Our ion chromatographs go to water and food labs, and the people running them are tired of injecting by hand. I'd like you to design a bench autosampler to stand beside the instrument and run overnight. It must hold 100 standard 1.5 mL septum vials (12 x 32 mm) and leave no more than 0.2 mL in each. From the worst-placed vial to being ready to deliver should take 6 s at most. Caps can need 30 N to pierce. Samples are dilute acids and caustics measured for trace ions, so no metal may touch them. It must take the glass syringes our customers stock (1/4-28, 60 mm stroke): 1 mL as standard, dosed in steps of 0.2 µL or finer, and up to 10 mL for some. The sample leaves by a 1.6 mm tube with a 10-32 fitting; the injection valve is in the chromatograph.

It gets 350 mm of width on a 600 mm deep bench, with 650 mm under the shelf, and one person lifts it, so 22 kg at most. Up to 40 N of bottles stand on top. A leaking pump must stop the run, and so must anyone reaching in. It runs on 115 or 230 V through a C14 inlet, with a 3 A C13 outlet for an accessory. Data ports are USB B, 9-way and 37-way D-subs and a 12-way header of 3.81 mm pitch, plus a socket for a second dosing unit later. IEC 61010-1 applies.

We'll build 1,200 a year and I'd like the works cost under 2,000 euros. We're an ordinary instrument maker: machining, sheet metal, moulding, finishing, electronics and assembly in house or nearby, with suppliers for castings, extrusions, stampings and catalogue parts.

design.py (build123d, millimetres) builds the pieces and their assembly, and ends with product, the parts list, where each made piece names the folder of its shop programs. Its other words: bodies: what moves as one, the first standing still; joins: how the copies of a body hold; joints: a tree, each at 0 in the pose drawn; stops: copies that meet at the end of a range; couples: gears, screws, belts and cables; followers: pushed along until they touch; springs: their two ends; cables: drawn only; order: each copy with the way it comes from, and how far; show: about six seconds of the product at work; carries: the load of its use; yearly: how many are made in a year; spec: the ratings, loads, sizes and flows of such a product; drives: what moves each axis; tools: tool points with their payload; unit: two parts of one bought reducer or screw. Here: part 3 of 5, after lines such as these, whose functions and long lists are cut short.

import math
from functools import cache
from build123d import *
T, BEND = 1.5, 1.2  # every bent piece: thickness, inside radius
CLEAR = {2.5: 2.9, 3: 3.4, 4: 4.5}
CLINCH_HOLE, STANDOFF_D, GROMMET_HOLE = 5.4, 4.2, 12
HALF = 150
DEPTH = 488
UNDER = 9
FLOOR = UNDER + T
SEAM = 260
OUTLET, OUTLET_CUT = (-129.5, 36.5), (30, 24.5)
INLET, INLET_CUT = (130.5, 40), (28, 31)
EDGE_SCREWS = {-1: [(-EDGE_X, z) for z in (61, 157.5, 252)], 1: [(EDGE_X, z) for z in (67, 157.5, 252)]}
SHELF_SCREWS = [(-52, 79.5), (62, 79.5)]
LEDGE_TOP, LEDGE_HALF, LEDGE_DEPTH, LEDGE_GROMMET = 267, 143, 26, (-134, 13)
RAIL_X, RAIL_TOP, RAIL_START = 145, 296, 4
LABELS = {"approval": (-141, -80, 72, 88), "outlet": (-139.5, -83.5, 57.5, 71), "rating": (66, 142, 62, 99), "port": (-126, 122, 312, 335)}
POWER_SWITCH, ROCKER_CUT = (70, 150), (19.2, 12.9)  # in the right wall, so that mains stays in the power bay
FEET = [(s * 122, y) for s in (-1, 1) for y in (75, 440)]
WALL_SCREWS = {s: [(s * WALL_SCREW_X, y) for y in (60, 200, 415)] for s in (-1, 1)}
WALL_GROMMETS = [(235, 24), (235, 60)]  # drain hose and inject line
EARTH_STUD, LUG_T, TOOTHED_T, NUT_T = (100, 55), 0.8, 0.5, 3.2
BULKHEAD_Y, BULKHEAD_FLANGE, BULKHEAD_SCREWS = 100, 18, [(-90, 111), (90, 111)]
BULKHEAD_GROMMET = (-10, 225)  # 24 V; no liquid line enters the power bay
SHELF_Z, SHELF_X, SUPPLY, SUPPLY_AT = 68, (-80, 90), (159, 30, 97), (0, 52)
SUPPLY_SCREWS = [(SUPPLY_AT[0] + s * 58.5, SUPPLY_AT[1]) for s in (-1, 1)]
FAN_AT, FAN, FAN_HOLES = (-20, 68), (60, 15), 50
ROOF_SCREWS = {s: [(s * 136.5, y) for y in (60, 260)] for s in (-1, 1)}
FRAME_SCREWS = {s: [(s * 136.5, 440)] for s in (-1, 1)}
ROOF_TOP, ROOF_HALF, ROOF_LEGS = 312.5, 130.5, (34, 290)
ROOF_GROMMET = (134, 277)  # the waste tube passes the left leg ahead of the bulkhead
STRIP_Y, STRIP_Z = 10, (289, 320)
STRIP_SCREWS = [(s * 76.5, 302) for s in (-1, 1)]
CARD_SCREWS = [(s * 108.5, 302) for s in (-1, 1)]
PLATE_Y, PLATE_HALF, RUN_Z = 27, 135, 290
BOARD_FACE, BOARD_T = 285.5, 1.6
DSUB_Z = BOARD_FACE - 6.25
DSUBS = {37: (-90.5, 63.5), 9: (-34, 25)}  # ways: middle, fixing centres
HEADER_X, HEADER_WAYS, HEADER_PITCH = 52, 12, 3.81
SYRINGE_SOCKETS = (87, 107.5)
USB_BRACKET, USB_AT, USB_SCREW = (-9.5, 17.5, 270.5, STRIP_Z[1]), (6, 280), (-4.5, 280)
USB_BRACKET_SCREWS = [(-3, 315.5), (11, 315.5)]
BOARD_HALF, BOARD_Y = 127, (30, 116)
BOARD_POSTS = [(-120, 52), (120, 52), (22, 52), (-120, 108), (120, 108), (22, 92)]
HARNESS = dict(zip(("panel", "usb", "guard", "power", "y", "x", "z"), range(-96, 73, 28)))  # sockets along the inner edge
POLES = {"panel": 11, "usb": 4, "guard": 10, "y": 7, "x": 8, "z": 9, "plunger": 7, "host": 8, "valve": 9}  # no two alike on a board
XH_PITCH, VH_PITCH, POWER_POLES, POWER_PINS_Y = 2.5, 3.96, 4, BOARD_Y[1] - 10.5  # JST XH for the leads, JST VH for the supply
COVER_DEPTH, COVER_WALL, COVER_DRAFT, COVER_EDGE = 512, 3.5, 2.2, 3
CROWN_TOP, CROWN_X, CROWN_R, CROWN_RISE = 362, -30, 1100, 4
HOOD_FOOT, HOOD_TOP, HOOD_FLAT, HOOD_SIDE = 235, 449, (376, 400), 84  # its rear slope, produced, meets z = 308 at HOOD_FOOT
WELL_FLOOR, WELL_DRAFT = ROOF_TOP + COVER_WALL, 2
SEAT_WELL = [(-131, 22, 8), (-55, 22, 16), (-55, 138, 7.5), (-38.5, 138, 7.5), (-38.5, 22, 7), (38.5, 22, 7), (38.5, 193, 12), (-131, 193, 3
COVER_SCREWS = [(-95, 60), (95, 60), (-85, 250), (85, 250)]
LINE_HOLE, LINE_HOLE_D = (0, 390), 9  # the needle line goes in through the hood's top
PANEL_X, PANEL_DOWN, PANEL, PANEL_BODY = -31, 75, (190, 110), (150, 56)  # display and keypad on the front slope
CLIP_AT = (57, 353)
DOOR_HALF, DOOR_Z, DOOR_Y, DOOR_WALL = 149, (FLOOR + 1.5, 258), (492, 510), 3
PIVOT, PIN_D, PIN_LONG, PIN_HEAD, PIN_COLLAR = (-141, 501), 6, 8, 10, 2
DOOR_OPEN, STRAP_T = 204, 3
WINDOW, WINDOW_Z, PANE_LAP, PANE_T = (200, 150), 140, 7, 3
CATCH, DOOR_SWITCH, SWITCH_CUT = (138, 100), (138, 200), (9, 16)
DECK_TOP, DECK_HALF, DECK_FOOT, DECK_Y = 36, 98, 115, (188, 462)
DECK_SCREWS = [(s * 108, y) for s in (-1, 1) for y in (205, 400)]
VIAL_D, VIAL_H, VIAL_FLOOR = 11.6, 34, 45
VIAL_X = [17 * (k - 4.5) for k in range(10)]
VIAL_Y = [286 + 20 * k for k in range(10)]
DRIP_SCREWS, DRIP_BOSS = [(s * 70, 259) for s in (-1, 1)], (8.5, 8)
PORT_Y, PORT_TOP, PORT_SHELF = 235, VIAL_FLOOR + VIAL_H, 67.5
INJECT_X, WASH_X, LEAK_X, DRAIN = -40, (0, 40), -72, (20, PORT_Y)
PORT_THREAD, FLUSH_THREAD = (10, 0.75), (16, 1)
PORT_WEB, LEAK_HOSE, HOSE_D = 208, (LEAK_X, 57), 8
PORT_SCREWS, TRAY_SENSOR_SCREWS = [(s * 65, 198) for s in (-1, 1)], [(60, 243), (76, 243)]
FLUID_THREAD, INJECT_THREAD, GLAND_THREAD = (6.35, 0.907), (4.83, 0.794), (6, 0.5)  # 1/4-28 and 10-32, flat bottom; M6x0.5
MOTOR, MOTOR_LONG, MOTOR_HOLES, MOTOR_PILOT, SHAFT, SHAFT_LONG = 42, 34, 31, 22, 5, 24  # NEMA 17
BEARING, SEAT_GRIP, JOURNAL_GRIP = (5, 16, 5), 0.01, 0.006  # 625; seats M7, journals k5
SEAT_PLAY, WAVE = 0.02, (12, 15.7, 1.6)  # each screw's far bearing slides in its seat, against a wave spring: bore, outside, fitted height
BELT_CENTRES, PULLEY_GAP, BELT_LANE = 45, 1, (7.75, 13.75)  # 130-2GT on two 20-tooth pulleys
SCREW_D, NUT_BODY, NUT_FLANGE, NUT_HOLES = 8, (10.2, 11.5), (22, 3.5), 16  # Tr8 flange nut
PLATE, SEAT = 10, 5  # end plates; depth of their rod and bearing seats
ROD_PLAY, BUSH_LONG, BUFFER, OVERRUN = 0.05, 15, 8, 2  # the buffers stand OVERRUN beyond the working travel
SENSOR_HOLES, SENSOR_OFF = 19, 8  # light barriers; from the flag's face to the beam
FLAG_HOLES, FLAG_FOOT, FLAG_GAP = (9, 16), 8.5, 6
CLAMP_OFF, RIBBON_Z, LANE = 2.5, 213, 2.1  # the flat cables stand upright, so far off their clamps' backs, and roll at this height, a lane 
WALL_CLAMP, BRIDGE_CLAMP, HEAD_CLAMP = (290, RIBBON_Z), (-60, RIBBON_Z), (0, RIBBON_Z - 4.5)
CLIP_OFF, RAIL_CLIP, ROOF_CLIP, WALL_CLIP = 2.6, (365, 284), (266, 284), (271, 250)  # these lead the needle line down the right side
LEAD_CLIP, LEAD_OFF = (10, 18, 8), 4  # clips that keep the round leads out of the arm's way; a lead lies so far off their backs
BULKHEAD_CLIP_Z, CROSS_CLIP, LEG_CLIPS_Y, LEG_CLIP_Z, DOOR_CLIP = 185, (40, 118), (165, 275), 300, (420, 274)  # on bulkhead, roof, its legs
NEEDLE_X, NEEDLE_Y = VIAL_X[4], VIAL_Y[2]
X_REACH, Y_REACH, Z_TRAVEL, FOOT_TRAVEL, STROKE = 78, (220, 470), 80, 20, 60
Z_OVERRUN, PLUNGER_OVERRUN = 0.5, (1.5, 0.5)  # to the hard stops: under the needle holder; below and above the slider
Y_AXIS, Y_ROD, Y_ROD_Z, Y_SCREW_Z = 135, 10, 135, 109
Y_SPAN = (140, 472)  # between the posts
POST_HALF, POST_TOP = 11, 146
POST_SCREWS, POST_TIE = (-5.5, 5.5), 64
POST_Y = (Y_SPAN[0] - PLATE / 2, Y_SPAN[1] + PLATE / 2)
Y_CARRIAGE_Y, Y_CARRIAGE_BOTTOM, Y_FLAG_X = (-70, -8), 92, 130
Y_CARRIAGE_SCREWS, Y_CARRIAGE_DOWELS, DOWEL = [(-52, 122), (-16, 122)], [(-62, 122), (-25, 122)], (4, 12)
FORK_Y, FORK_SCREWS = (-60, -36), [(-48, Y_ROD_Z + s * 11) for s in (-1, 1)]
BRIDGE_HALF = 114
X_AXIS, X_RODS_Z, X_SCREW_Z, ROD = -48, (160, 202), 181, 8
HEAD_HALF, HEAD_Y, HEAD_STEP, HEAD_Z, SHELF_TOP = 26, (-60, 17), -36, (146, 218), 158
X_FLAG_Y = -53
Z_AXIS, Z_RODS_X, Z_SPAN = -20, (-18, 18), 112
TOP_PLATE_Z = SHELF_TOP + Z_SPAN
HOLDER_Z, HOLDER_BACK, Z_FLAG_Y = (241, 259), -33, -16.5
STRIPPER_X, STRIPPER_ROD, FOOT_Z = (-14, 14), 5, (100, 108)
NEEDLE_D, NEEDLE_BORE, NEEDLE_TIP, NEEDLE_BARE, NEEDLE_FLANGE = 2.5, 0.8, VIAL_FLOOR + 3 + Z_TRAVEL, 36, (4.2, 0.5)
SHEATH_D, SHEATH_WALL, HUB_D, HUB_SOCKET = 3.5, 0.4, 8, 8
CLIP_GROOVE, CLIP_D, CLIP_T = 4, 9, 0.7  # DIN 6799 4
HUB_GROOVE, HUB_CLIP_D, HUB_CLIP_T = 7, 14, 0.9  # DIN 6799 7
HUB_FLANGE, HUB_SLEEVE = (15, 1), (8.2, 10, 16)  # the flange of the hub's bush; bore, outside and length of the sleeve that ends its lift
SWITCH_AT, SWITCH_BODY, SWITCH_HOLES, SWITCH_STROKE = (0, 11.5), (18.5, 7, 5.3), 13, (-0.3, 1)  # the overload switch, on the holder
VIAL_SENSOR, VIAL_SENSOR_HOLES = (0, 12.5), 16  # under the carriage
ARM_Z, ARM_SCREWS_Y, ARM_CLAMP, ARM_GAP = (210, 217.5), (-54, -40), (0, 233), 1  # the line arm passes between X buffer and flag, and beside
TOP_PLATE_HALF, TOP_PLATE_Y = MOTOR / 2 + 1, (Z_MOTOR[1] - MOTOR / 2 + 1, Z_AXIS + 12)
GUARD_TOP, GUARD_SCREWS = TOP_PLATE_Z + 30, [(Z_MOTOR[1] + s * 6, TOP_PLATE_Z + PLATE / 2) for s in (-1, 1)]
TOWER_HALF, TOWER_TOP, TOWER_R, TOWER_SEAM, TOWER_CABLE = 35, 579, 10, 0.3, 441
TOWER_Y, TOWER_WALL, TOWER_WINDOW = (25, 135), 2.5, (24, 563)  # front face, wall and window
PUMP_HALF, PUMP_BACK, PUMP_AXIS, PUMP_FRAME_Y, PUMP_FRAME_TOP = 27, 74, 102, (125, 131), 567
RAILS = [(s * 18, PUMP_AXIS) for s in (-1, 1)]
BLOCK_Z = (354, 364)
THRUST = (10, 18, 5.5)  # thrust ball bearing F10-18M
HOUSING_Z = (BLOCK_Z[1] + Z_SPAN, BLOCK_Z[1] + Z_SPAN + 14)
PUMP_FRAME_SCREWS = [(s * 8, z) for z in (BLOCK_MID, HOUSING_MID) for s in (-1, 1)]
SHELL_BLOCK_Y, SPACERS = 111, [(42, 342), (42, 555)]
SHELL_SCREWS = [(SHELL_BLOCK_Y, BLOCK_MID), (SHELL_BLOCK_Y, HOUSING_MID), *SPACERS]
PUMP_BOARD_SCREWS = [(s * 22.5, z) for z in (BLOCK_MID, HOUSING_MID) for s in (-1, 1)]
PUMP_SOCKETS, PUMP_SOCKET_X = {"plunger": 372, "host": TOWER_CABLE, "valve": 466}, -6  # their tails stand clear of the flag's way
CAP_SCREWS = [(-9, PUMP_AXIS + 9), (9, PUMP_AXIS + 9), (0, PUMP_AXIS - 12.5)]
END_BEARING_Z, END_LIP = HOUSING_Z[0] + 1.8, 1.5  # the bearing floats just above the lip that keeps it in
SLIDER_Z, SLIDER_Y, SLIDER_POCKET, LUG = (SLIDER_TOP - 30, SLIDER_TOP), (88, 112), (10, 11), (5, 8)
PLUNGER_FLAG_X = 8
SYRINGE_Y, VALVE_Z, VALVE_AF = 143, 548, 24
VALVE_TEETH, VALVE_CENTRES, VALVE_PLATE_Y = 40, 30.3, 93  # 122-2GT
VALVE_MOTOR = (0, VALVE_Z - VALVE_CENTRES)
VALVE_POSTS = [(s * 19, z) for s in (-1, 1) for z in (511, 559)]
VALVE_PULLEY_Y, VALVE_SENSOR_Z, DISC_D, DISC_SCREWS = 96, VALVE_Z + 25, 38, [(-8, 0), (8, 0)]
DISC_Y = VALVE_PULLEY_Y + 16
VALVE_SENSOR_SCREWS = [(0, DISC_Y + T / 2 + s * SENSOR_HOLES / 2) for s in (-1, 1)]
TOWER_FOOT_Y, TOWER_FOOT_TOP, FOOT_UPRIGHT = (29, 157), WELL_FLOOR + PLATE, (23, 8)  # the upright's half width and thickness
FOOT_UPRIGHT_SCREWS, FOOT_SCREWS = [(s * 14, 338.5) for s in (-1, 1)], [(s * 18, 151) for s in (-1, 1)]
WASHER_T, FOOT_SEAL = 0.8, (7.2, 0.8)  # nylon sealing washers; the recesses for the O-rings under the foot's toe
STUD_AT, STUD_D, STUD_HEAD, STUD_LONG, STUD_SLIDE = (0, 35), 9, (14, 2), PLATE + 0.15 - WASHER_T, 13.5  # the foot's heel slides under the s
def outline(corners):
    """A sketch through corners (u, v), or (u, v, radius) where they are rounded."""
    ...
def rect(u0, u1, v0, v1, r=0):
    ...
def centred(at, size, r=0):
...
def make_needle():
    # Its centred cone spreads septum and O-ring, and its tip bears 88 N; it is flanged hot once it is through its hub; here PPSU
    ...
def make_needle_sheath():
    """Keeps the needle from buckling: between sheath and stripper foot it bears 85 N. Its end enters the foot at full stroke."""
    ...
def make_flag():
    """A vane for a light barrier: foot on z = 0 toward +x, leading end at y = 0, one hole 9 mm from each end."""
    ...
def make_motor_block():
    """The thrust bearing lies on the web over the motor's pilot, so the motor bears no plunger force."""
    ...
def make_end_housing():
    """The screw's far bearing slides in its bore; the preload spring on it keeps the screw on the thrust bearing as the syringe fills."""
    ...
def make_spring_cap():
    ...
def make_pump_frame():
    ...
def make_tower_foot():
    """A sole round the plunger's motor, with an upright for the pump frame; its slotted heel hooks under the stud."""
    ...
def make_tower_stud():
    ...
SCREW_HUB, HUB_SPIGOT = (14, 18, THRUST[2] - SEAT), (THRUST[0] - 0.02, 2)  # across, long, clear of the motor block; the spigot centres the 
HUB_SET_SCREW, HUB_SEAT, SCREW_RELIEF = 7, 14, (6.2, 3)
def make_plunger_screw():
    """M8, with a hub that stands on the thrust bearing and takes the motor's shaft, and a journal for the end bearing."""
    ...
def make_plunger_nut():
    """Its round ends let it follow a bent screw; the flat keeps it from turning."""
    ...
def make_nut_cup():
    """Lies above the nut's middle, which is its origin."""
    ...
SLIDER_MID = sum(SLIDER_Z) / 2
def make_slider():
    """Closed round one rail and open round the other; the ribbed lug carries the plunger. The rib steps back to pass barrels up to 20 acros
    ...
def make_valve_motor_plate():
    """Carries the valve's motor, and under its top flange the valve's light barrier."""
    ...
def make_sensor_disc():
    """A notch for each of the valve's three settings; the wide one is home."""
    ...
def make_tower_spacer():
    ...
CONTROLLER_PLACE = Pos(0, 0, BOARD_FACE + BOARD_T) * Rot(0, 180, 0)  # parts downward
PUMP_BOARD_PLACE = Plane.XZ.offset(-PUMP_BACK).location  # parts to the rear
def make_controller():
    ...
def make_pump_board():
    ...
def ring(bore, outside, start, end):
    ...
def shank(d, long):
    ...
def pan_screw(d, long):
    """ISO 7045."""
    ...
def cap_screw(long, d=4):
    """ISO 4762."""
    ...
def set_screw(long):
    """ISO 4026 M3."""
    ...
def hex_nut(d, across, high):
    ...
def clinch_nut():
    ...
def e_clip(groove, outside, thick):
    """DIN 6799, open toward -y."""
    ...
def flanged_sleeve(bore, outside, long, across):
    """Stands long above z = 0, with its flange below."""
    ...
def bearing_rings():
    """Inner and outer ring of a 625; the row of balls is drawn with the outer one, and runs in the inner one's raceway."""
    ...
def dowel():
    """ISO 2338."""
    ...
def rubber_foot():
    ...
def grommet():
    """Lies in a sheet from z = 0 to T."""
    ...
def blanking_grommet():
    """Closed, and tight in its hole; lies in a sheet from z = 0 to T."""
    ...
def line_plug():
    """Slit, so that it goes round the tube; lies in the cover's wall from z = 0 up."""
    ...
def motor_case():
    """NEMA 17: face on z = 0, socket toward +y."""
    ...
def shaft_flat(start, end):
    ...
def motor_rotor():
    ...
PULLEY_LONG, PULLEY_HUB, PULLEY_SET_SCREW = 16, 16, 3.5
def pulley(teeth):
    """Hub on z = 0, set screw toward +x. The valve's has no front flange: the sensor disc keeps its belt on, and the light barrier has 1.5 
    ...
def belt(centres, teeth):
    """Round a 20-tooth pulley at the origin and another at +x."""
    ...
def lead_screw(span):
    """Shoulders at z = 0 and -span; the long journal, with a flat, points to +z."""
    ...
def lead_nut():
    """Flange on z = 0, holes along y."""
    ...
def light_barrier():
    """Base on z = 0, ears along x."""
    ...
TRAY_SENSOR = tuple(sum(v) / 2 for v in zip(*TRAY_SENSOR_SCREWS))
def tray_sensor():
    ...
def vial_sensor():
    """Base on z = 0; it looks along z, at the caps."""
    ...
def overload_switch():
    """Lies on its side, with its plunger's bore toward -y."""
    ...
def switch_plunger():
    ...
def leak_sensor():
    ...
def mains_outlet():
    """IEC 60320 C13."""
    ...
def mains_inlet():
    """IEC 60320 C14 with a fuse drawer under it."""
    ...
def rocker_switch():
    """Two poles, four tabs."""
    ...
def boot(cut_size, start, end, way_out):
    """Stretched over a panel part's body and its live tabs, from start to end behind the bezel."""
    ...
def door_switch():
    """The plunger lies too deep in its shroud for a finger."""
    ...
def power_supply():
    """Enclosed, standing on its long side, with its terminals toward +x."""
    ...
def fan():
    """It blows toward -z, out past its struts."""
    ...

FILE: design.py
def front_panel():
    """Display and keypad, adhesive-backed."""
    with BuildPart() as p:
        pad("z", centred((0, 0), PANEL, 6), 0, 2)
        pad("z", centred((0, 0), PANEL_BODY, 4), -16, 0)
        cut("z", rect(-72, 22, -14, 40, 2), 1.4, 2)
        pad("z", [centred(at, (12, 10), 2) for at in grid((58, -36), (18, 16), (3, 5)) + grid((-25, -36), (20, 0), (5, 1))], 2, 2.6)
    return p.part


def d_sub(ways):
    """Right-angle; z runs out of the mouth from the board's edge, y = 0 is the board's face."""
    centres, mid = DSUBS[ways][1], DSUB_Z - BOARD_FACE
    flange, half = BOARD_Y[0] - PLATE_Y - T, centres / 2 - 3.6
    shell = lambda less: outline([(less + 1.2 - half, mid - 4.4 + less, 2), (half - 1.2 - less, mid - 4.4 + less, 2),
        (half - less, mid + 4.4 - less, 2), (less - half, mid + 4.4 - less, 2)])
    with BuildPart() as p:
        pad("z", rect(-centres / 2 - 3, centres / 2 + 3, 2 * mid, 0), -12, flange)
        pad("z", shell(0), flange, flange + 6)
        cut("z", shell(0.5), flange + 1, flange + 6)
        pad("z", discs(grid((0, mid + 1.42), (2.77, 0), (ways // 2 + 1, 1)) + grid((0, mid - 1.42), (2.77, 0), (ways // 2, 1)), 1), flange + 1, flange + 5.5)
        pad("z", [Pos(*at) * hexagon(4.7, 30) for at in pair((0, mid), centres, 0)], flange, flange + 6)
        holes("z", pair((0, mid), centres, 0), 2.4, flange + 1, flange + 6)
    return p.part

def socket(wide, high, deep, proud, pins=(), key=True):
    """A shrouded header, placed like the D-subs, with a keyway in the wall away from the board."""
    with BuildPart() as p:
        pad("z", rect(-wide / 2, wide / 2, -high, 0), proud - deep, proud)
        cut("z", rect(0.8 - wide / 2, wide / 2 - 0.8, 0.8 - high, -0.8), proud - 5.5, proud)
        if key:
            cut("z", rect(-1.5, 1.5, -high, 0.8 - high), proud - 5.5, proud)
        if pins:
            pad("z", [centred((x, -high / 2), (0.8, 0.8)) for x in pins], proud - 5.5, proud - 1)
    return p.part


def plug(wide, high, proud, long):
    with BuildPart() as p:
        pad("z", rect(0.78 - wide / 2, wide / 2 - 0.78, 0.8 - high, -0.8), proud - 5.5, proud + long)
        pad("z", rect(-1.4, 1.4, -high, 0.8 - high), proud - 5.5, proud + long)
    return p.part


XH_HIGH, VH, MICRO_FIT = 6.1, (POWER_POLES * VH_PITCH, 8.5), (19.6, 9)
XH = {lead: (poles * XH_PITCH + 2.4, XH_HIGH) for lead, poles in POLES.items()}
USB_BOOT, USB_FLANGE = 23, 3


def usb_socket():
    """Panel type B with a pigtail; its flange stands as a step on the bracket, under a lip."""
    screw = USB_SCREW[0] - USB_AT[0]
    with BuildPart() as p:
        pad("z", rect(screw - 4, 10.5, -8.5, 10, 1), 0, USB_FLANGE)
        pad("z", rect(USB_BRACKET[0] - USB_AT[0], USB_BRACKET[1] - USB_AT[0], 10, 11.5), 0, USB_FLANGE + 2)
        pad("z", centred((0, 0), (13, 12)), -16, USB_FLANGE + 0.7)
        pad("z", discs([(0, 0)], 7), -USB_BOOT, -16)  # takes the lead through the connector plate
        cut("z", outline([(-4.3, -3.9), (4.3, -3.9), (4.3, 2.2), (2.8, 3.9), (-2.8, 3.9), (-4.3, 2.2)]) - centred((0, 0), (5.4, 3)), -5, USB_FLANGE + 0.7)
        holes("z", [(screw, 0)], CLEAR[2.5], 0, USB_FLANGE)
    return p.part


VALVE_NECK = PUMP_FRAME_Y[1] - PUMP_FRAME_Y[0] + 6.5
VALVE_SIDE_PORTS = [Vector(s * math.cos(math.radians(30)), -math.sin(math.radians(30)), 0) for s in (-1, 1)]
VALVE_PORTS = [Plane(Vector(0, 0, VALVE_AF / 2) + way * (VALVE_AF / 2), z_dir=way)
    for way in (*VALVE_SIDE_PORTS, Vector(0, -1, 0))] + [Plane.XY.offset(VALVE_AF)]


def valve_body():
    """Seat face on z = 0, threaded neck below; ports to both sides, downward (-y) and to the front (+z)."""
    with BuildPart() as p:
        pad("z", hexagon(VALVE_AF), 0, VALVE_AF)
        pad("z", discs([(0, 0)], PORT_THREAD[0]), -VALVE_NECK, 0)
        pad("z", discs([(0, 9)], 2), -3, 0)
        holes("z", [(0, 0)], SHAFT + 0.1, -VALVE_NECK, 5)
        add([at.location * spun([(0, -6), (FLUID_THREAD[0] / 2, -6), (FLUID_THREAD[0] / 2, 0), (0, 0)]) for at in VALVE_PORTS], mode=Mode.SUBTRACT)
    return p.part


def valve_stem():
    tip = VALVE_PULLEY_Y - PUMP_FRAME_Y[1]
    with BuildPart() as p:
        pad("z", discs([(0, 0)], SHAFT), tip, 5)
        shaft_flat(tip, tip + 17)
    return p.part


def fitting(tube):
    """A 1/4-28 flangeless nut; z = 0 is the mouth of its port."""
    r = tube / 2
    return spun([(r, -6), (2.7, -6), (2.7, -4.4), (FLUID_THREAD[0] / 2, -4), (FLUID_THREAD[0] / 2, 2), (4.2, 2), (4.2, 10), (3.4, 11), (r, 11)])


def small_fitting():
    """A 10-32 flangeless nut; z = 0 is the mouth of its port."""
    return spun([(0.8, -6), (2, -6), (2, -4.4), (INJECT_THREAD[0] / 2, -4), (INJECT_THREAD[0] / 2, 2), (3.5, 2), (3.5, 7.4), (2.9, 8), (0.8, 8)])


def o_ring(bore, cord):
    with BuildPart() as p:
        Torus((bore + cord) / 2, cord / 2)
    return p.part


def cable_tie(d):
    """Drawn tight on d, its lock toward +x."""
    with BuildPart() as p:
        pad("z", discs([(0, 0)], d + 2), 0, 2.5)
        pad("z", rect(d / 2, d / 2 + 4, -2.2, 2.2, 0.5), 0, 2.5)
        holes("z", [(0, 0)], d, 0, 2.5)
    return p.part


SYRINGE_TOP = VALVE_Z - VALVE_AF / 2
PLUNGER_LONG = SYRINGE_TOP - 6 - SLIDER_Z[0] - LUG[1]


def syringe_barrel():
    """z = 0 at its shoulder, under the valve."""
    long = PLUNGER_LONG - 2.5
    return spun([(0.4, 6), (FLUID_THREAD[0] / 2, 6), (FLUID_THREAD[0] / 2, 0), (5, 0), (5, -9), (4.5, -9), (4.5, 5 - long), (5, 5 - long), (5, -long),
        (2.3, -long), (2.3, -5), (0.4, -5)])


def syringe_plunger():
    """z = 0 under its button."""
    return spun([(1.5, 0), (4, 0), (4, 7), (1.6, 7), (1.6, PLUNGER_LONG - 5), (2.3, PLUNGER_LONG - 5), (2.3, PLUNGER_LONG), (0, PLUNGER_LONG),
        (0, 5.5), (1.5, 5.5)])


def thumbscrew():
    return spun([*shank(3, 12), (5, 0), (5, 3.5), (4.5, 4), (0, 4)])


def loose_fitting():
    """Threaded nut and ferrule on the flush line; the tube runs along z."""
    return spun([(1.2, 0), (2.6, 0), (2.6, 5), (4.5, 5.5), (4.5, 17), (3.2, 18), (3.2, 21), (2.4, 21), (2, 25), (1.2, 25)])


def tube_tag():
    with BuildPart() as p:
        add(ring(2.4, 4, -2, 2))
        pad("y", rect(1.6, 12, -8, 7), -0.3, 0.3)
    return p.part


def tube_clip():
    """Adhesive-backed; its back lies on z = 0."""
    with BuildPart() as p:
        pad("z", centred((0, 0), (38, 12), 1.5), 0, 3.5)
        cut("x", discs([(0, CLIP_OFF)], 2.2), -19, 19)
    return p.part


def lead_clip():
    """Adhesive-backed, for leads that run along x; they go in under its tongue."""
    (long, wide, high), wall = LEAD_CLIP, 1.5
    inside = wide / 2 - wall
    with BuildPart() as p:
        pad("z", centred((0, 0), (long, wide)), 0, high)
        cut("x", rect(-inside, inside, wall, high - wall, 1), -long / 2, long / 2)
        cut("x", rect(inside - 2, inside - 1.5, high - wall, high), -long / 2, long / 2)
    return p.part


def drain_elbow():
    """Stretched over the drip tray's spigot, its hose toward -x; z = 0 on the hose's axis."""
    with BuildPart() as p:
        pad("z", discs([(0, 0)], 11), -4.5, 8.5)
        pad("x", discs([(0, 0)], HOSE_D), -16, 0)
        add(spun([(0, -3), (2.7, -3), (2.7, 3.5), (3.75, 3.5), (3.75, 8.5), (0, 8.5)]), mode=Mode.SUBTRACT)
        holes("x", [(0, 0)], 5, -16, 0)
    return p.part


def ring_terminal():
    with BuildPart() as p:
        pad("z", discs([(0, 0)], 9) + [rect(0, 15, -2, 2)], 0, LUG_T)
        pad("x", discs([(0, 2.2)], 4.4), 8, 16)
        holes("z", [(0, 0)], 4.3, 0, LUG_T)
    return p.part


def toothed_washer():
    """DIN 6798 A, M4, pressed flat."""
    with BuildPart() as p:
        add(ring(4.3, 8, 0, TOOTHED_T))
        cut("z", [Rot(0, 0, 36 * k) * rect(3.1, 4.5, -0.3, 0.3) for k in range(10)], 0, TOOTHED_T)
    return p.part


def vial():
    r, slit = VIAL_D / 2, NEEDLE_D / 2
    return spun([(0, 0), (r, 0, 0.8), (r, 22, 1), (4.2, 25), (4.2, 27.5), (r, 27.5), (r, VIAL_H, 0.5), (2.8, VIAL_H), (2.8, VIAL_H - 1),
        (slit, VIAL_H - 1), (slit, VIAL_H - 2), (3, VIAL_H - 2), (3, 24.5), (r - 1, 21.5), (r - 1, 1), (0, 1)])


def cable_clamp():
    """Adhesive-backed, for flat cable that runs along x."""
    with BuildPart() as p:
        pad("z", centred((0, 0), (14, 19), 1), 0, 2 * CLAMP_OFF)
        cut("x", rect(-8, 8, CLAMP_OFF - 1.2, CLAMP_OFF + 1.2), -7, 7)
    return p.part


# ---------------------------------------------------------------- Where things stand

BRIDGE, HEAD = Pos(0, NEEDLE_Y, 0), Pos(NEEDLE_X, NEEDLE_Y, 0)
SIDES = (-1, 1)


def at(origin, z, x=None):
    return Plane(origin, x_dir=x, z_dir=z).location


# A belt drive's frame: on the screw's axis at the inner face of its plate, z out to the pulleys, x toward the motor.
DRIVES = {"Y": at((Y_AXIS, Y_SPAN[0], Y_SCREW_Z), (0, -1, 0), (-1, 0, 0)), "X": BRIDGE * at((BRIDGE_HALF, X_AXIS, X_SCREW_Z), (1, 0, 0), (0, -1, 0)),
    "Z": HEAD * at((0, Z_AXIS, TOP_PLATE_Z), (0, 0, 1), (0, -1, 0))}
SPANS = {"Y": Y_SPAN[1] - Y_SPAN[0], "X": 2 * BRIDGE_HALF, "Z": Z_SPAN}
QUARTER = Rot(0, 0, -90)
FLATS = {"Y": QUARTER, "X": QUARTER, "Z": Rot(0, 0, 180)}  # turns each screw's flat to where a key reaches its set screw
PLUNGER_MOTOR = Pos(0, PUMP_AXIS, BLOCK_Z[0])
PLUNGER_SCREW = Pos(0, PUMP_AXIS, BLOCK_Z[1] + SCREW_HUB[2]) * QUARTER
VALVE = at((0, PUMP_FRAME_Y[1], VALVE_Z), (0, 1, 0), (-1, 0, 0))
VALVE_DRIVE = at((0, VALVE_PLATE_Y, VALVE_MOTOR[1]), (0, 1, 0), (-1, 0, 0))
MOTORS = [d * Pos(BELT_CENTRES, 0, 0) for d in DRIVES.values()] + [PLUNGER_MOTOR * Rot(0, 0, 180), VALVE_DRIVE]  # Y, X, Z, plunger, valve
ROTORS = [m * QUARTER for m in MOTORS[:3]] + [PLUNGER_MOTOR * QUARTER, VALVE_DRIVE]
VALVE_PULLEY = VALVE * Pos(0, 0, VALVE_PULLEY_Y - PUMP_FRAME_Y[1])
PULLEYS = [d * Pos(x, 0, PLATE + PULLEY_GAP) * turn for axis, d in DRIVES.items()
    for x, turn in ((0, FLATS[axis]), (BELT_CENTRES, QUARTER))] + [VALVE_DRIVE * Pos(0, 0, VALVE_PULLEY_Y - VALVE_PLATE_Y)]
BEARINGS = [d * Pos(0, 0, z) for axis, d in DRIVES.items() for z in (0, -SPANS[axis] - BEARING[2])] + [Pos(0, PUMP_AXIS, END_BEARING_Z)]
WAVES = [d * Pos(0, 0, -SPANS[axis] - BEARING[2] - WAVE[2]) for axis, d in DRIVES.items()]
NUTS = [BRIDGE * places("y", [(Y_AXIS, Y_SCREW_Z)], Y_CARRIAGE_Y[0], -1)[0], HEAD * places("x", [(X_AXIS, X_SCREW_Z)], HEAD_HALF)[0],
    HEAD * Pos(0, Z_AXIS, HOLDER_Z[1])]
BARRIERS = [places("y", [Y_SENSOR], Y_SPAN[0])[0], BRIDGE * places("x", [X_SENSOR], BRIDGE_HALF, -1)[0],
    HEAD * at((*Z_SENSOR, TOP_PLATE_Z), (0, 0, -1), (0, 1, 0)),
            places("z", [PLUNGER_SENSOR], HOUSING_Z[0], -1)[0], at((0, DISC_Y + T / 2, VALVE_SENSOR_Z), (0, 0, -1), (0, 1, 0))]
FLAG_MID = sum(FLAG_HOLES) / 2
FLAGS = [f * Pos(0, -FLAG_MID, 0) for f in (
    BRIDGE * at((Y_FLAG_X, Y_FLAG_TIP + FLAG_MID, Y_CARRIAGE_BOTTOM), (0, 0, -1), (1, 0, 0)),
    HEAD * at((X_FLAG_TIP - FLAG_MID, X_FLAG_Y, HEAD_Z[1]), (0, 0, 1), (0, 1, 0)),
    HEAD * at((-HEAD_HALF, Z_FLAG_Y, Z_FLAG_TIP - FLAG_MID), (-1, 0, 0), (0, 1, 0)),
    at((PLUNGER_FLAG_X, SLIDER_Y[0], PLUNGER_FLAG_TIP - FLAG_MID), (0, -1, 0), (1, 0, 0)))]
Y_RODS, PORTS = [(s * Y_AXIS, Y_ROD_Z) for s in (1, -1)], [(x, PORT_Y) for x in (INJECT_X, *WASH_X, LEAK_X)]
VIALS = [(x, y) for y in VIAL_Y[2:3] for x in VIAL_X]
BOARD_REAR = lambda x: at((x, BOARD_Y[0], BOARD_FACE), (0, -1, 0), (1, 0, 0))
SOCKETS = {**{lead: at((x, BOARD_Y[1], BOARD_FACE), (0, 1, 0), (-1, 0, 0)) for lead, x in HARNESS.items()},
    **{lead: at((PUMP_SOCKET_X, PUMP_BACK - BOARD_T - 7, z + XH_HIGH / 2), (0, -1, 0), (1, 0, 0)) for lead, z in PUMP_SOCKETS.items()}}
ROCKER = places("x", [POWER_SWITCH], HALF)[0]
THRUST_SEAT = Pos(0, PUMP_AXIS, BLOCK_Z[1] - SEAT)
STUD_TOP = WELL_FLOOR + WASHER_T + STUD_LONG + STUD_HEAD[1]
FLUSH_END, FLUSH_WAY = Vector(87, 130, 477.5), Vector(20, -5, -14).normalized()
TAG = at((73.5, 134.5, 488.5), (13.5, -4, -12), (12, 0, 13.5))
POST_TIES = [(s, [(y, POST_TIE) for y in POST_Y]) for s in SIDES]
CLIP_WALL = SEAT_WELL[0][0] + slope(WELL_DRAFT, CROWN_TOP - CLIP_AT[1])
TUBE_CLIPS = [at((CLIP_WALL, *CLIP_AT), Vector(1, 0, 0).rotate(Axis.Y, -WELL_DRAFT), (0, 1, 0)),
    *(places("x", [spot], outer - T, -1)[0] for spot, outer in ((RAIL_CLIP, RAIL_X), (ROOF_CLIP, ROOF_HALF), (WALL_CLIP, HALF)))]
LEAD_CLIPS = [*(at((x, BULKHEAD_Y + T, BULKHEAD_CLIP_Z), (0, 1, 0), (0, 0, 1)) for x in (HARNESS["guard"] - 3, HARNESS["y"])),
    *places("z", [CROSS_CLIP], ROOF_TOP - T, -1), *(places("x", [(y, LEG_CLIP_Z)], s * (ROOF_HALF - T), -s)[0] for s in SIDES for y in LEG_CLIPS_Y),
    *places("x", [DOOR_CLIP], RAIL_X - T, -1)]
CLAMPS = [places("x", [WALL_CLAMP], HALF - T, -1)[0], BRIDGE * places("x", [BRIDGE_CLAMP], BRIDGE_HALF + PLATE)[0],
    HEAD * places("y", [HEAD_CLAMP], HEAD_Y[0], -1)[0], HEAD * at((HEAD_HALF + T, *ARM_CLAMP), (1, 0, 0), (0, 0, 1))]
HUB = HEAD * Pos(0, 0, HOLDER_Z[0])
# The incoming earth lies alone under the first nut; those of supply and outlet lie under the second
SECOND_TIER = FLOOR + LUG_T + TOOTHED_T + NUT_T
EARTH_LUGS = [Pos(*EARTH_STUD, z) * Rot(0, 0, turn) for z, turn in ((FLOOR, -90), (SECOND_TIER, 90), (SECOND_TIER + LUG_T, 180))]
EARTH_WASHERS = [Pos(*EARTH_STUD, z) for z in (FLOOR + LUG_T, SECOND_TIER + 2 * LUG_T)]


def label_place(name):
    x0, x1, z0, z1 = LABELS[name]
    lean = COVER_DRAFT if z0 > SEAM else 0
    return Pos((x0 + x1) / 2, slope(lean, (z0 + z1) / 2 - SEAM), (z0 + z1) / 2) * Rot(90 - lean, 0, 0)


def radial_screw(hub, height):
    """A set screw, 4 long, on the flat of a 5 mm shaft."""
    return hub * at((SHAFT / 2 - 0.5 + 4, 0, height), (1, 0, 0))


if __name__ == "__main__":
    case, rotor, small_pulley, axis_belt, nut, flag, barrier = motor_case(), motor_rotor(), pulley(20), belt(BELT_CENTRES,
        20), lead_nut(), make_flag(), light_barrier()
    inner_ring, outer_ring = bearing_rings()
    post, y_rod, x_rod, z_rod, stripper_rod, cup, spacer, hinge_pin = make_post(), make_y_rod(), make_x_rod(), make_z_rod(), make_stripper_rod(), make_nut_cup(), make_tower_spacer(), make_hinge_pin()
    bush, y_bush, small_bush = ring(ROD, ROD + 2, 0, BUSH_LONG), ring(Y_ROD, Y_ROD + 2, 0, BUSH_LONG), ring(STRIPPER_ROD, STRIPPER_ROD + 2, 0,
        SHELF_TOP - HEAD_Z[0])
    y_buffer, x_buffer, stripper_spring, clip = ring(Y_ROD - 0.4, Y_ROD + 6, 0, BUFFER), ring(ROD - 0.3, ROD + 6, 0,
        BUFFER), make_spring(**STRIPPER_SPRING), e_clip(CLIP_GROOVE, CLIP_D, CLIP_T)
    clinch, foot, rubber_ring, clamp, port_nut, sample, line_nut = clinch_nut(), rubber_foot(), grommet(), cable_clamp(), hex_nut(PORT_THREAD[0], 16,
        5), vial(), fitting(1.6)
    board_post, valve_post = ring(3, STANDOFF_D, 0, BOARD_FACE - SEAM - T), ring(3, STANDOFF_D, 0, PUMP_FRAME_Y[0] - VALVE_PLATE_Y)
    lead_socket = {lead: socket(*size, 11.5 if lead in HARNESS else 7, 0) for lead, size in XH.items()}
    lead_plug, syringe_socket = {POLES[lead]: plug(*size, 0, 3) for lead, size in XH.items()}, socket(*MICRO_FIT, 12, 4)
    wave, pin, foot_ring = ring(*WAVE[:2], 0, WAVE[2]), dowel(), o_ring(*FOOT_RING)
    sealing_washer, wall_post = ring(4.3, 9, 0, WASHER_T), ring(3, STANDOFF_D, 0, HALF - Y_AXIS - POST_HALF)
    line_clip, wire_clip, earth_lug, earth_washer, earth_nut = tube_clip(), lead_clip(), ring_terminal(), toothed_washer(), hex_nut(4, 7, NUT_T)
    m3, m3_long, m4 = pan_screw(3, 6), pan_screw(3, 8), pan_screw(4, 8)
    assembly = Compound(children=[
        Location() * make_base(),  # Base-1
        Location() * make_side_wall(-1),  # Left wall-1
        Location() * make_side_wall(1),  # Right wall-1
        Location() * make_rear_panel(),  # Rear panel-1
        Location() * make_bulkhead(),  # Bulkhead-1
        Location() * make_supply_shelf(),  # Supply shelf-1
        Location() * make_top_frame(),  # Top frame-1
        Location() * make_card_tray(),  # Card tray-1
        Location() * make_strip(),  # Strip-1
        Location() * make_usb_bracket(),  # USB bracket-1
        Location() * make_roof(),  # Roof-1
        Location() * make_deck(),  # Deck-1
        Location() * make_top_cover(),  # Top cover-1
        PANEL_PLANE.location * front_panel(),  # Display and keypad-1
        *[p * line_clip for p in TUBE_CLIPS],  # Tube clip
        label_place("approval") * make_label("approval"),  # Approval label-1
        label_place("outlet") * make_label("outlet"),  # Outlet label-1
        label_place("rating") * make_label("rating"),  # Rating label-1
        label_place("port") * make_label("port"),  # Port label-1
        *[p * foot for p in places("z", FEET, UNDER)],  # Foot
        *[p * m4 for p in places("z", FEET, UNDER - 4, -1)],  # Foot screw
        *[p * clinch for p in places("z", FEET, FLOOR) + places("z", [*COVER_SCREWS, *FOOT_SCREWS, STUD_AT], ROOF_TOP - T, -1) + places("y", CARD_SCREWS, STRIP_Y + 3 * T)],  # Clinch nut
        *[p * m3 for p in places("z", WALL_SCREWS[-1] + WALL_SCREWS[1], UNDER, -1)],  # Wall screw
        *[p * m3 for p in places("z", BULKHEAD_SCREWS, UNDER, -1) + places("z", BULKHEAD_SCREWS, SEAM + 2 * T) + places("y", SHELF_SCREWS, BULKHEAD_Y + T)],  # Bulkhead screw
        *[p * m3 for p in places("z", FRAME_SCREWS[-1] + FRAME_SCREWS[1], SEAM + T) + places("z", ROOF_SCREWS[-1] + ROOF_SCREWS[1], SEAM + 2 * T)],  # Frame screw
        *[p * m3 for p in places("y", EDGE_SCREWS[-1] + EDGE_SCREWS[1] + SHELF_SCREWS, 0, -1)],  # Panel screw
        *[p * m3 for p in places("y", STRIP_SCREWS, STRIP_Y, -1) + places("y", USB_BRACKET_SCREWS, STRIP_Y - T, -1)],  # Strip screw
        *[p * pan_screw(4, 6) for p in places("y", CARD_SCREWS, STRIP_Y + T, -1)],  # Card screw
        *[p * sealing_washer for p in places("z", [*COVER_SCREWS, STUD_AT], WELL_FLOOR) + places("z", [STUD_AT], STUD_TOP) + places("z", FOOT_SCREWS, TOWER_FOOT_TOP)],  # Sealing washer
        *[p * m4 for p in places("z", COVER_SCREWS, WELL_FLOOR + WASHER_T)],  # Cover screw
        Pos(*LINE_HOLE, HOOD_TOP - COVER_WALL) * line_plug(),  # Line plug-1
        *[p * rubber_ring for p in places("x", [ROOF_GROMMET], -ROOF_HALF) + places("y", [BULKHEAD_GROMMET], BULKHEAD_Y) + places("x", WALL_GROMMETS, -HALF) + places("x", WALL_GROMMETS[:1], -DECK_HALF)],  # Grommet
        Pos(*LEDGE_GROMMET, LEDGE_TOP - T) * blanking_grommet(),  # Blanking grommet-1

        Location() * make_door(),  # Door-1
        places("y", [(0, WINDOW_Z)], DOOR_Y[1] - DOOR_WALL, -1)[0] * make_window(),  # Window-1
        places("y", [CATCH], DEPTH)[0] * spun([(0, 0), (4, 0), (4, 3), (0, 3)]),  # Magnet-1
        *[p * hinge_pin for p in places("z", [PIVOT], FLOOR) + places("z", [PIVOT], SEAM, -1)],  # Hinge pin
        Location() * make_hinge_strap(),  # Hinge strap-1
        places("z", [PIVOT], UNDER - STRAP_T, -1)[0] * pan_screw(3, 10),  # Lower hinge screw-1
        places("z", [PIVOT], SEAM + T)[0] * m3_long,  # Upper hinge screw-1
        places("y", [DOOR_SWITCH], DEPTH)[0] * door_switch(),  # Door switch-1

        places("y", [INLET], T, -1)[0] * mains_inlet(),  # Mains inlet-1
        places("y", [OUTLET], T, -1)[0] * mains_outlet(),  # Accessory outlet-1
        places("y", [OUTLET], T, -1)[0] * boot(OUTLET_CUT, 8, 41, 10),  # Outlet boot-1
        ROCKER * rocker_switch(),  # Power switch-1
        ROCKER * boot(ROCKER_CUT, 6, 22, 9),  # Switch boot-1
        Pos(*EARTH_STUD, UNDER) * spun([(0, 0), (2, 0), (2, 14.5), (1.55, 15), (0, 15)]),  # Earth stud-1
        *[p * earth_lug for p in EARTH_LUGS],  # Earth terminal
        *[p * earth_washer for p in EARTH_WASHERS],  # Toothed washer
        *[p * Pos(0, 0, TOOTHED_T) * earth_nut for p in EARTH_WASHERS],  # Earth nut
        Pos(*SUPPLY_AT, SHELF_Z + T) * power_supply(),  # Power supply-1
        *[p * m3 for p in places("z", SUPPLY_SCREWS, SHELF_Z, -1)],  # Supply screw
        Pos(*FAN_AT, SEAM - FAN[1]) * fan(),  # Fan-1
        *[p * pan_screw(3, 20) for p in places("z", square(FAN_AT, FAN_HOLES), SEAM - FAN[1], -1)],  # Fan screw
        CONTROLLER_PLACE * make_controller(),  # Controller-1
        *[p * board_post for p in places("z", BOARD_POSTS, SEAM + T)],  # Board standoff
        *[p * m3 for p in places("z", BOARD_POSTS, BOARD_FACE + BOARD_T) + places("y", PUMP_BOARD_SCREWS, PUMP_BACK - BOARD_T, -1)],  # Board screw
        BOARD_REAR(DSUBS[37][0]) * d_sub(37),  # Compartment connector-1
        BOARD_REAR(DSUBS[9][0]) * d_sub(9),  # Serial connector-1
        BOARD_REAR(HEADER_X) * socket(HEADER_WAYS * HEADER_PITCH + 2.4, 8.4, 12, 4, [x for x, _ in grid((0, 0), (HEADER_PITCH, 0), (HEADER_WAYS, 1))], False),  # Relay header-1
        *[BOARD_REAR(x) * syringe_socket for x in SYRINGE_SOCKETS],  # Syringe socket
        BOARD_REAR(SYRINGE_SOCKETS[0]) * plug(*MICRO_FIT, 4, 7),  # Syringe plug-1
        SOCKETS["power"] * socket(*VH, 11, 0),  # Power socket-1
        SOCKETS["panel"] * lead_socket["panel"],  # Panel socket-1
        SOCKETS["usb"] * lead_socket["usb"],  # USB lead socket-1
        SOCKETS["guard"] * lead_socket["guard"],  # Guard socket-1
        SOCKETS["y"] * lead_socket["y"],  # Y socket-1
        SOCKETS["x"] * lead_socket["x"],  # Harness socket-1
        SOCKETS["z"] * lead_socket["z"],  # Z socket-1
        SOCKETS["plunger"] * lead_socket["plunger"],  # Plunger socket-1
        SOCKETS["host"] * lead_socket["host"],  # Upright socket-1
        SOCKETS["valve"] * lead_socket["valve"],  # Valve socket-1
        SOCKETS["power"] * plug(*VH, 0, 3),  # Power plug-1
        SOCKETS["panel"] * lead_plug[POLES["panel"]],  # Panel plug-1
        SOCKETS["usb"] * lead_plug[POLES["usb"]],  # USB lead plug-1
        SOCKETS["guard"] * lead_plug[POLES["guard"]],  # Guard plug-1
        *[SOCKETS[lead] * lead_plug[POLES[lead]] for lead in ("y", "plunger")],  # Short plug
        *[SOCKETS[lead] * lead_plug[POLES[lead]] for lead in ("x", "host")],  # Harness plug
        *[SOCKETS[lead] * lead_plug[POLES[lead]] for lead in ("z", "valve")],  # Long plug
        places("y", [USB_AT], STRIP_Y - T, -1)[0] * usb_socket(),  # USB socket-1
        places("y", [USB_SCREW], STRIP_Y - T - USB_FLANGE, -1)[0] * pan_screw(2.5, 6),  # USB screw-1
        *[p * clamp for p in CLAMPS],  # Cable clamp
        *[p * wire_clip for p in LEAD_CLIPS],  # Lead clip

        Location() * make_drip_tray(),  # Drip tray-1
        Pos(*DRAIN, WALL_GROMMETS[0][1]) * drain_elbow(),  # Drain elbow-1
        Pos(*DRAIN, WALL_GROMMETS[0][1] + 5) * cable_tie(11),  # Hose tie-1
        Location() * make_vial_tray(),  # Vial tray-1
        *[p * sample for p in places("z", VIALS, VIAL_FLOOR)],  # Vial
        Location() * make_port_bracket(),  # Port bracket-1
        Pos(*PORTS[0], PORT_SHELF) * make_inject_port(),  # Inject port-1
        Pos(*PORTS[0], PORT_SHELF + SEAT_TOP + SEAL_RING[1] / 2) * o_ring(*SEAL_RING),  # Needle seal-1
        Pos(*PORTS[0], PORT_SHELF + INJECT_HEAD) * make_port_gland(),  # Port gland-1
        places("z", PORTS[:1], PORT_SHELF + INJECT_TAIL, -1)[0] * small_fitting(),  # Inject fitting-1
        Pos(*PORTS[1], PORT_SHELF) * make_waste_port(),  # Waste port-1
        Pos(*PORTS[2], PORT_SHELF) * make_flush_port(),  # Flush port-1
        Pos(*PORTS[3], PORT_SHELF) * leak_sensor(),  # Leak sensor-1
        *[p * port_nut for p in places("z", PORTS[:2] + PORTS[3:], PORT_SHELF - T, -1) + places("y", [(0, VALVE_Z)], PUMP_FRAME_Y[0], -1)],  # Port nut
        places("z", PORTS[2:3], PORT_SHELF - T, -1)[0] * hex_nut(FLUSH_THREAD[0], 19, 5),  # Flush port nut-1
        at((*TRAY_SENSOR, PORT_SHELF - T), (0, 0, -1), (-1, 0, 0)) * tray_sensor(),  # Tray sensor-1
        *[p * m3 for p in places("z", DECK_SCREWS, FLOOR + T) + places("z", PORT_SCREWS, DECK_TOP + T) + places("z", TRAY_SENSOR_SCREWS, PORT_SHELF - T - 3, -1)],  # Deck screw
        *[p * pan_screw(3, 10) for p in places("z", DRIP_SCREWS, DECK_TOP + DRIP_BOSS[1])],  # Drip tray screw

        *[p * case for p in MOTORS],  # Motor
        *[p * rotor for p in ROTORS],  # Rotor
        *[m * p * cap_screw(14, 3) for m in MOTORS[:4] for p in places("z", square((0, 0), MOTOR_HOLES), PLATE)],  # Motor screw
        *[p * small_pulley for p in PULLEYS],  # Pulley
        *[d * Pos(0, 0, PLATE + PULLEY_GAP) * axis_belt for d in DRIVES.values()],  # Belt
        *[p * set_screw(4) for p in [radial_screw(hub, PULLEY_SET_SCREW) for hub in PULLEYS + [VALVE_PULLEY]] + [radial_screw(PLUNGER_SCREW, HUB_SET_SCREW)]],  # Set screw
        *[p * inner_ring for p in BEARINGS],  # Inner ring
        *[p * outer_ring for p in BEARINGS],  # Outer ring
        *[p * wave for p in WAVES],  # Wave spring
        DRIVES["Y"] * FLATS["Y"] * lead_screw(SPANS["Y"]),  # Y screw-1
        DRIVES["X"] * FLATS["X"] * lead_screw(SPANS["X"]),  # X screw-1
        DRIVES["Z"] * FLATS["Z"] * lead_screw(SPANS["Z"]),  # Z screw-1
        NUTS[0] * nut,  # Y nut-1
        NUTS[1] * nut,  # X nut-1
        NUTS[2] * nut,  # Z nut-1
        *[n * p * pan_screw(3, 10) for n in NUTS for p in places("z", pair((0, 0), NUT_HOLES, 1), NUT_FLANGE[1])],  # Nut screw
        *[p * barrier for p in BARRIERS],  # Light barrier
        *[b * p * m3_long for b in BARRIERS[:4] for p in places("z", pair((0, 0), SENSOR_HOLES, 0), 3)],  # Barrier screw
        *[p * flag for p in FLAGS],  # Flag
        *[f * Pos(FLAG_FOOT, y, T) * m3 for f in FLAGS[:3] for y in FLAG_HOLES],  # Flag screw
        *[FLAGS[3] * Pos(FLAG_FOOT, y, T) * m3_long for y in FLAG_HOLES],  # Slider screw
        *[p * cap_screw(12) for p in places("y", Y_RODS, Y_SPAN[0] - PLATE, -1) + places("y", Y_RODS, Y_SPAN[1] + PLATE)
          + [BRIDGE * q for s in (1, -1) for q in places("x", X_RODS, s * (BRIDGE_HALF + PLATE), s)]
          + [HEAD * q for q in places("z", Z_RODS, HEAD_Z[0], -1) + places("z", Z_RODS, TOP_PLATE_Z + PLATE)] + places("z", RAILS, HOUSING_Z[0] + PLATE)],  # Rod screw

        Pos(0, Y_SPAN[0], 0) * make_y_motor_plate(),  # Y motor plate-1
        *[p * post for p in (Pos(Y_AXIS, Y_SPAN[1], 0) * Rot(0, 0, 180), Pos(-Y_AXIS, Y_SPAN[0], 0), Pos(-Y_AXIS, Y_SPAN[1], 0) * Rot(0, 0, 180))],  # Post
        *[p * cap_screw(10) for p in places("z", POST_FEET[:4] + POST_FEET[6:], UNDER, -1)],  # Post screw
        *[p * cap_screw(12) for p in places("z", POST_FEET[4:6], UNDER - STRAP_T, -1)],  # Strap screw
        *[p * wall_post for s, spots in POST_TIES for p in places("x", spots, s * HALF, -s)],  # Wall standoff
        *[p * cap_screw(25, 3) for s, spots in POST_TIES for p in places("x", spots, s * (Y_AXIS - POST_HALF), -s)],  # Tie screw
        *[p * y_rod for p in places("y", Y_RODS, Y_SPAN[0] - SEAT)],  # Y rod
        *[p * y_buffer for p in places("y", Y_RODS[:1], Y_SPAN[0]) + places("y", Y_RODS[:1], Y_SPAN[1], -1)],  # Y buffer

        BRIDGE * make_y_carriage(),  # Y carriage-1
        *[BRIDGE * p * y_bush for p in places("y", Y_RODS[:1], Y_CARRIAGE_Y[0]) + places("y", Y_RODS[:1], Y_CARRIAGE_Y[1], -1)],  # Y bush
        *[BRIDGE * p * pin for p in places("x", Y_CARRIAGE_DOWELS, BRIDGE_HALF + PLATE - DOWEL[1] / 2)],  # Dowel
        BRIDGE * make_drive_plate(),  # Drive plate-1
        BRIDGE * make_idle_plate(),  # Idle plate-1
        BRIDGE * make_fork(),  # Fork-1
        *[BRIDGE * p * cap_screw(14) for p in places("x", Y_CARRIAGE_SCREWS, BRIDGE_HALF + 4.5, -1) + places("x", FORK_SCREWS, -BRIDGE_HALF - 4.5)],  # Bridge screw
        *[BRIDGE * p * x_rod for p in places("x", X_RODS, -BRIDGE_HALF - SEAT)],  # X rod
        *[BRIDGE * places("x", X_RODS[1:], s * BRIDGE_HALF, -s)[0] * x_buffer for s in (1, -1)],  # X buffer

        HEAD * make_x_carriage(),  # X carriage-1
        *[HEAD * p * bush for p in places("x", X_RODS, HEAD_HALF, -1) + places("x", X_RODS, -HEAD_HALF) + places("z", Z_RODS, HOLDER_Z[0] + 1.5)],  # Bush
        *[p * z_rod for p in [HEAD * q for q in places("z", Z_RODS, SHELF_TOP - SEAT)] + places("z", RAILS, BLOCK_Z[1] - SEAT)],  # Z rod
        HEAD * make_top_plate(),  # Top plate-1
        HEAD * places("z", Z_RODS[1:], TOP_PLATE_Z, -1)[0] * ring(ROD - 0.3, ROD + 5, 0, TOP_PLATE_Z - HOLDER_Z[1] - OVERRUN),  # Z buffer-1
        HEAD * places("z", Z_RODS[:1], SHELF_TOP)[0] * ring(ROD - 0.1, ROD + 5, 0, HOLDER_Z[0] - Z_TRAVEL - Z_OVERRUN - SHELF_TOP),  # Z stop-1
        HEAD * make_belt_guard(),  # Belt guard-1
        *[HEAD * p * m3 for s in SIDES for p in places("x", GUARD_SCREWS, s * (TOP_PLATE_HALF + T), s)],  # Guard screw
        *[HEAD * p * small_bush for p in places("z", STRIPPERS, HEAD_Z[0])],  # Stripper bush
        HEAD * make_line_arm(),  # Line arm-1
        *[HEAD * p * m3 for p in places("x", ARM_SCREWS, HEAD_HALF + T)],  # Arm screw
        HEAD * places("z", [VIAL_SENSOR], HEAD_Z[0], -1)[0] * vial_sensor(),  # Vial sensor-1
        *[HEAD * p * m3_long for p in places("z", VIAL_SENSOR_SCREWS, HEAD_Z[0] - 3, -1)],  # Vial sensor screw
        HEAD * make_needle_holder(),  # Needle holder-1
        HUB * flanged_sleeve(HUB_D, HUB_D + 2, BUSH_LONG - HUB_FLANGE[1], HUB_FLANGE[0]),  # Hub bush-1
        HEAD * Pos(*SWITCH_AT, HOLDER_Z[1]) * overload_switch(),  # Overload switch-1
        HEAD * Pos(*SWITCH_AT, HOLDER_Z[1]) * switch_plunger(),  # Switch plunger-1
        *[HEAD * p * pan_screw(3, 10) for p in places("z", SWITCH_SCREWS, HOLDER_Z[1] + SWITCH_BODY[2])],  # Switch screw
        HUB * make_needle_hub(),  # Needle hub-1
        HUB * Pos(0, 0, SPRING_FOOT) * make_spring(**NEEDLE_SPRING),  # Needle spring-1
        HUB * Pos(0, 0, SPRING_FOOT) * flanged_sleeve(*HUB_SLEEVE, HUB_CLIP_D),  # Spring sleeve-1
        HUB * Pos(0, 0, HUB_CLIP_Z) * e_clip(HUB_GROOVE, HUB_CLIP_D, HUB_CLIP_T),  # Hub clip-1
        HEAD * Pos(0, 0, NEEDLE_TIP) * make_needle(),  # Needle-1
        HEAD * Pos(0, 0, NEEDLE_TIP + NEEDLE_BARE) * make_needle_sheath(),  # Needle sheath-1
        *[p * line_nut for p in [HEAD * Pos(0, 0, HOLDER_Z[1] + HUB_HEAD[1])] + [VALVE * VALVE_PORTS[k].location for k in (1, 3)]],  # Line fitting
        VALVE * VALVE_PORTS[0].location * fitting(2.4),  # Flush line fitting-1
        HEAD * make_stripper_foot(),  # Stripper foot-1
        *[HEAD * p * stripper_rod for p in places("z", STRIPPERS, FOOT_Z[1])],  # Stripper rod
        *[HEAD * p * stripper_spring for p in places("z", STRIPPERS, FOOT_Z[1])],  # Stripper spring
        *[HEAD * p * clip for z in STRIPPER_CLIPS for p in places("z", STRIPPERS, FOOT_Z[1] + z)],  # E-clip

        Location() * make_tower_shell(-1),  # Left shell-1
        Location() * make_tower_shell(1),  # Right shell-1
        *[p * spacer for p in places("x", SPACERS, -PUMP_HALF)],  # Tower spacer
        *[p * m3_long for s in SIDES for p in places("x", SHELL_SCREWS, s * (PUMP_HALF + 2), s)],  # Shell screw
        Location() * make_pump_frame(),  # Pump frame-1
        Location() * make_tower_foot(),  # Tower foot-1
        *[p * cap_screw(18) for p in places("z", FOOT_SCREWS, TOWER_FOOT_TOP + WASHER_T)],  # Tower screw
        *[p * foot_ring for p in places("z", FOOT_SCREWS, WELL_FLOOR + FOOT_SEAL[1] / 2)],  # Foot seal
        *[p * cap_screw(14) for p in places("y", FOOT_UPRIGHT_SCREWS, PUMP_FRAME_Y[1] + FOOT_UPRIGHT[1])],  # Tower foot screw
        Pos(*STUD_AT, WELL_FLOOR + WASHER_T) * make_tower_stud(),  # Tower stud-1
        Pos(*STUD_AT, STUD_TOP + WASHER_T) * cap_screw(20),  # Stud screw-1
        at((0, TOWER_Y[0] + TOWER_WALL + 0.3, TOWER_CABLE), (0, 1, 0), (0, 0, 1)) * cable_tie(5.5),  # Cable tie-1
        *[p * pan_screw(3, 12) for p in places("y", PUMP_FRAME_SCREWS + VALVE_POSTS, PUMP_FRAME_Y[1])],  # Pump frame screw
        Location() * make_motor_block(),  # Motor block-1
        THRUST_SEAT * ring(THRUST[0] + 0.2, THRUST[1], 0, THRUST[2] - 1.6),  # Thrust bearing-1
        THRUST_SEAT * ring(THRUST[0], THRUST[1] - 0.2, THRUST[2] - 1.6, THRUST[2]),  # Thrust ring-1
        places("z", RAILS[1:], BLOCK_Z[1])[0] * ring(ROD - 0.1, ROD + 5, 0, SLIDER_Z[0] - STROKE - PLUNGER_OVERRUN[0] - BLOCK_Z[1]),  # Slider stop-1
        Location() * make_end_housing(),  # End housing-1
        Pos(0, PUMP_AXIS, END_BEARING_Z + BEARING[2]) * make_spring(**PRELOAD_SPRING),  # Preload spring-1
        Pos(0, PUMP_AXIS, HOUSING_Z[1]) * make_spring_cap(),  # Spring cap-1
        *[p * m3 for p in places("z", CAP_SCREWS, HOUSING_Z[1] + T)],  # Cap screw
        PLUNGER_SCREW * make_plunger_screw(),  # Plunger screw-1
        Location() * make_slider(),  # Slider-1
        Pos(0, PUMP_AXIS, SLIDER_MID) * make_plunger_nut(),  # Plunger nut-1
        *[places("z", [(0, PUMP_AXIS)], SLIDER_MID, s)[0] * cup for s in SIDES],  # Nut cup
        PUMP_BOARD_PLACE * make_pump_board(),  # Pump board-1
        Pos(0, SYRINGE_Y, SYRINGE_TOP) * syringe_barrel(),  # Syringe barrel-1
        Pos(0, SYRINGE_Y, SLIDER_Z[0] + LUG[1]) * syringe_plunger(),  # Syringe plunger-1
        places("z", [(0, SYRINGE_Y)], SLIDER_Z[0], -1)[0] * thumbscrew(),  # Thumbscrew-1
        VALVE * valve_body(),  # Valve body-1
        VALVE * valve_stem(),  # Valve stem-1
        VALVE_PULLEY * pulley(VALVE_TEETH),  # Valve pulley-1
        VALVE_PULLEY * Pos(0, 0, PULLEY_LONG) * make_sensor_disc(),  # Sensor disc-1
        *[VALVE_PULLEY * p * m3 for p in places("z", DISC_SCREWS, PULLEY_LONG + T)],  # Disc screw
        PULLEYS[-1] * Rot(0, 0, 90) * belt(VALVE_CENTRES, VALVE_TEETH),  # Valve belt-1
        Location() * make_valve_motor_plate(),  # Valve motor plate-1
        *[p * valve_post for p in places("y", VALVE_POSTS, VALVE_PLATE_Y)],  # Valve standoff
        *[p * pan_screw(3, 5) for p in places("y", square(VALVE_MOTOR, MOTOR_HOLES), VALVE_PLATE_Y + T) + places("z", VALVE_SENSOR_SCREWS, VALVE_SENSOR_Z - 3, -1)],  # Valve plate screw
        at(FLUSH_END, FLUSH_WAY) * loose_fitting(),  # Flush fitting-1
        TAG * tube_tag(),  # Tube tag-1
    ])


# ---------------------------------------------------------------- Cables and tubes

def run(body, corners, radius):
    """Points of a cable on one body along straight runs, turning at each corner with this radius."""
    points = [Vector(*c) for c in corners]
    out = [(points[0], points[1] - points[0])]
    for before, here, after in zip(points, points[1:], points[2:]):
        a, b = (here - before).normalized(), (after - here).normalized()
        reach = radius * math.tan(math.radians(a.get_angle(b)) / 2)
        out += [(here - a * reach, a), (here + b * reach, b)]
    out.append((points[-1], points[-1] - points[-2]))
    out = [(p, way) for k, (p, way) in enumerate(out) if not k or (p - out[k - 1][0]).length > 0.3]
    return [[body, [round(v, 2) for v in p], [round(v, 3) for v in way.normalized()]] for p, way in out]


def curve(body, points, start=None, end=None):
    """Points of a cable that hangs free."""
    p = [Vector(*c) for c in points]
    ways = [Vector(*start) if start else p[1] - p[0], *((b - a).normalized() + (c - b).normalized() for a, b, c in zip(p, p[1:], p[2:])),
        Vector(*end) if end else p[-1] - p[-2]]
    return [[body, [round(v, 2) for v in q], [round(v, 3) for v in way.normalized()]] for q, way in zip(p, ways)]


def cable(d, finish, *stretches):
    return {"d": d, "finish": finish, "through": [point for stretch in stretches for point in stretch]}


def wire(d, finish, *corners):
    return cable(d, finish, run("frame", corners, 3.4 * d))


def side_by_side(one_core):
    """Out and return along one way."""
    return [{**one_core, "through": [[body, [round(v + s * 0.35 * one_core["d"], 2) for v in point], way]
        for body, point, way in one_core["through"]]} for s in SIDES]


def leads(d, finish, *corners):
    return side_by_side(wire(d, finish, *corners))


def spot(place, *local):
    return tuple((place * Pos(*local)).position)


def plug_end(name, across=0):
    """Where a lead leaves its plug on the controller, and the corner just outside."""
    x, z = HARNESS[name] + across, BOARD_FACE - XH_HIGH / 2
    return (x, BOARD_Y[1] + 3, z), (x, BOARD_Y[1] + 12, z)


def to_bridge(x, high, z):
    """From the right wall, at x and high, round the first rolling loop and through the bridge's clamp at z."""
    turn, radius = NY + 42, math.hypot(x - BRIDGE_LANE, high - z) / 2
    return (run("frame", [(x, WALL_CLAMP[0] + 20, high), (x, turn, high), (BRIDGE_LANE, turn, z), (BRIDGE_LANE, turn - 25, z)], radius)
            + run("bridge", [(BRIDGE_LANE, NY + BRIDGE_CLAMP[0] + 8, z), (BRIDGE_LANE, NY + BRIDGE_CLAMP[0] - 8, z)], 5))
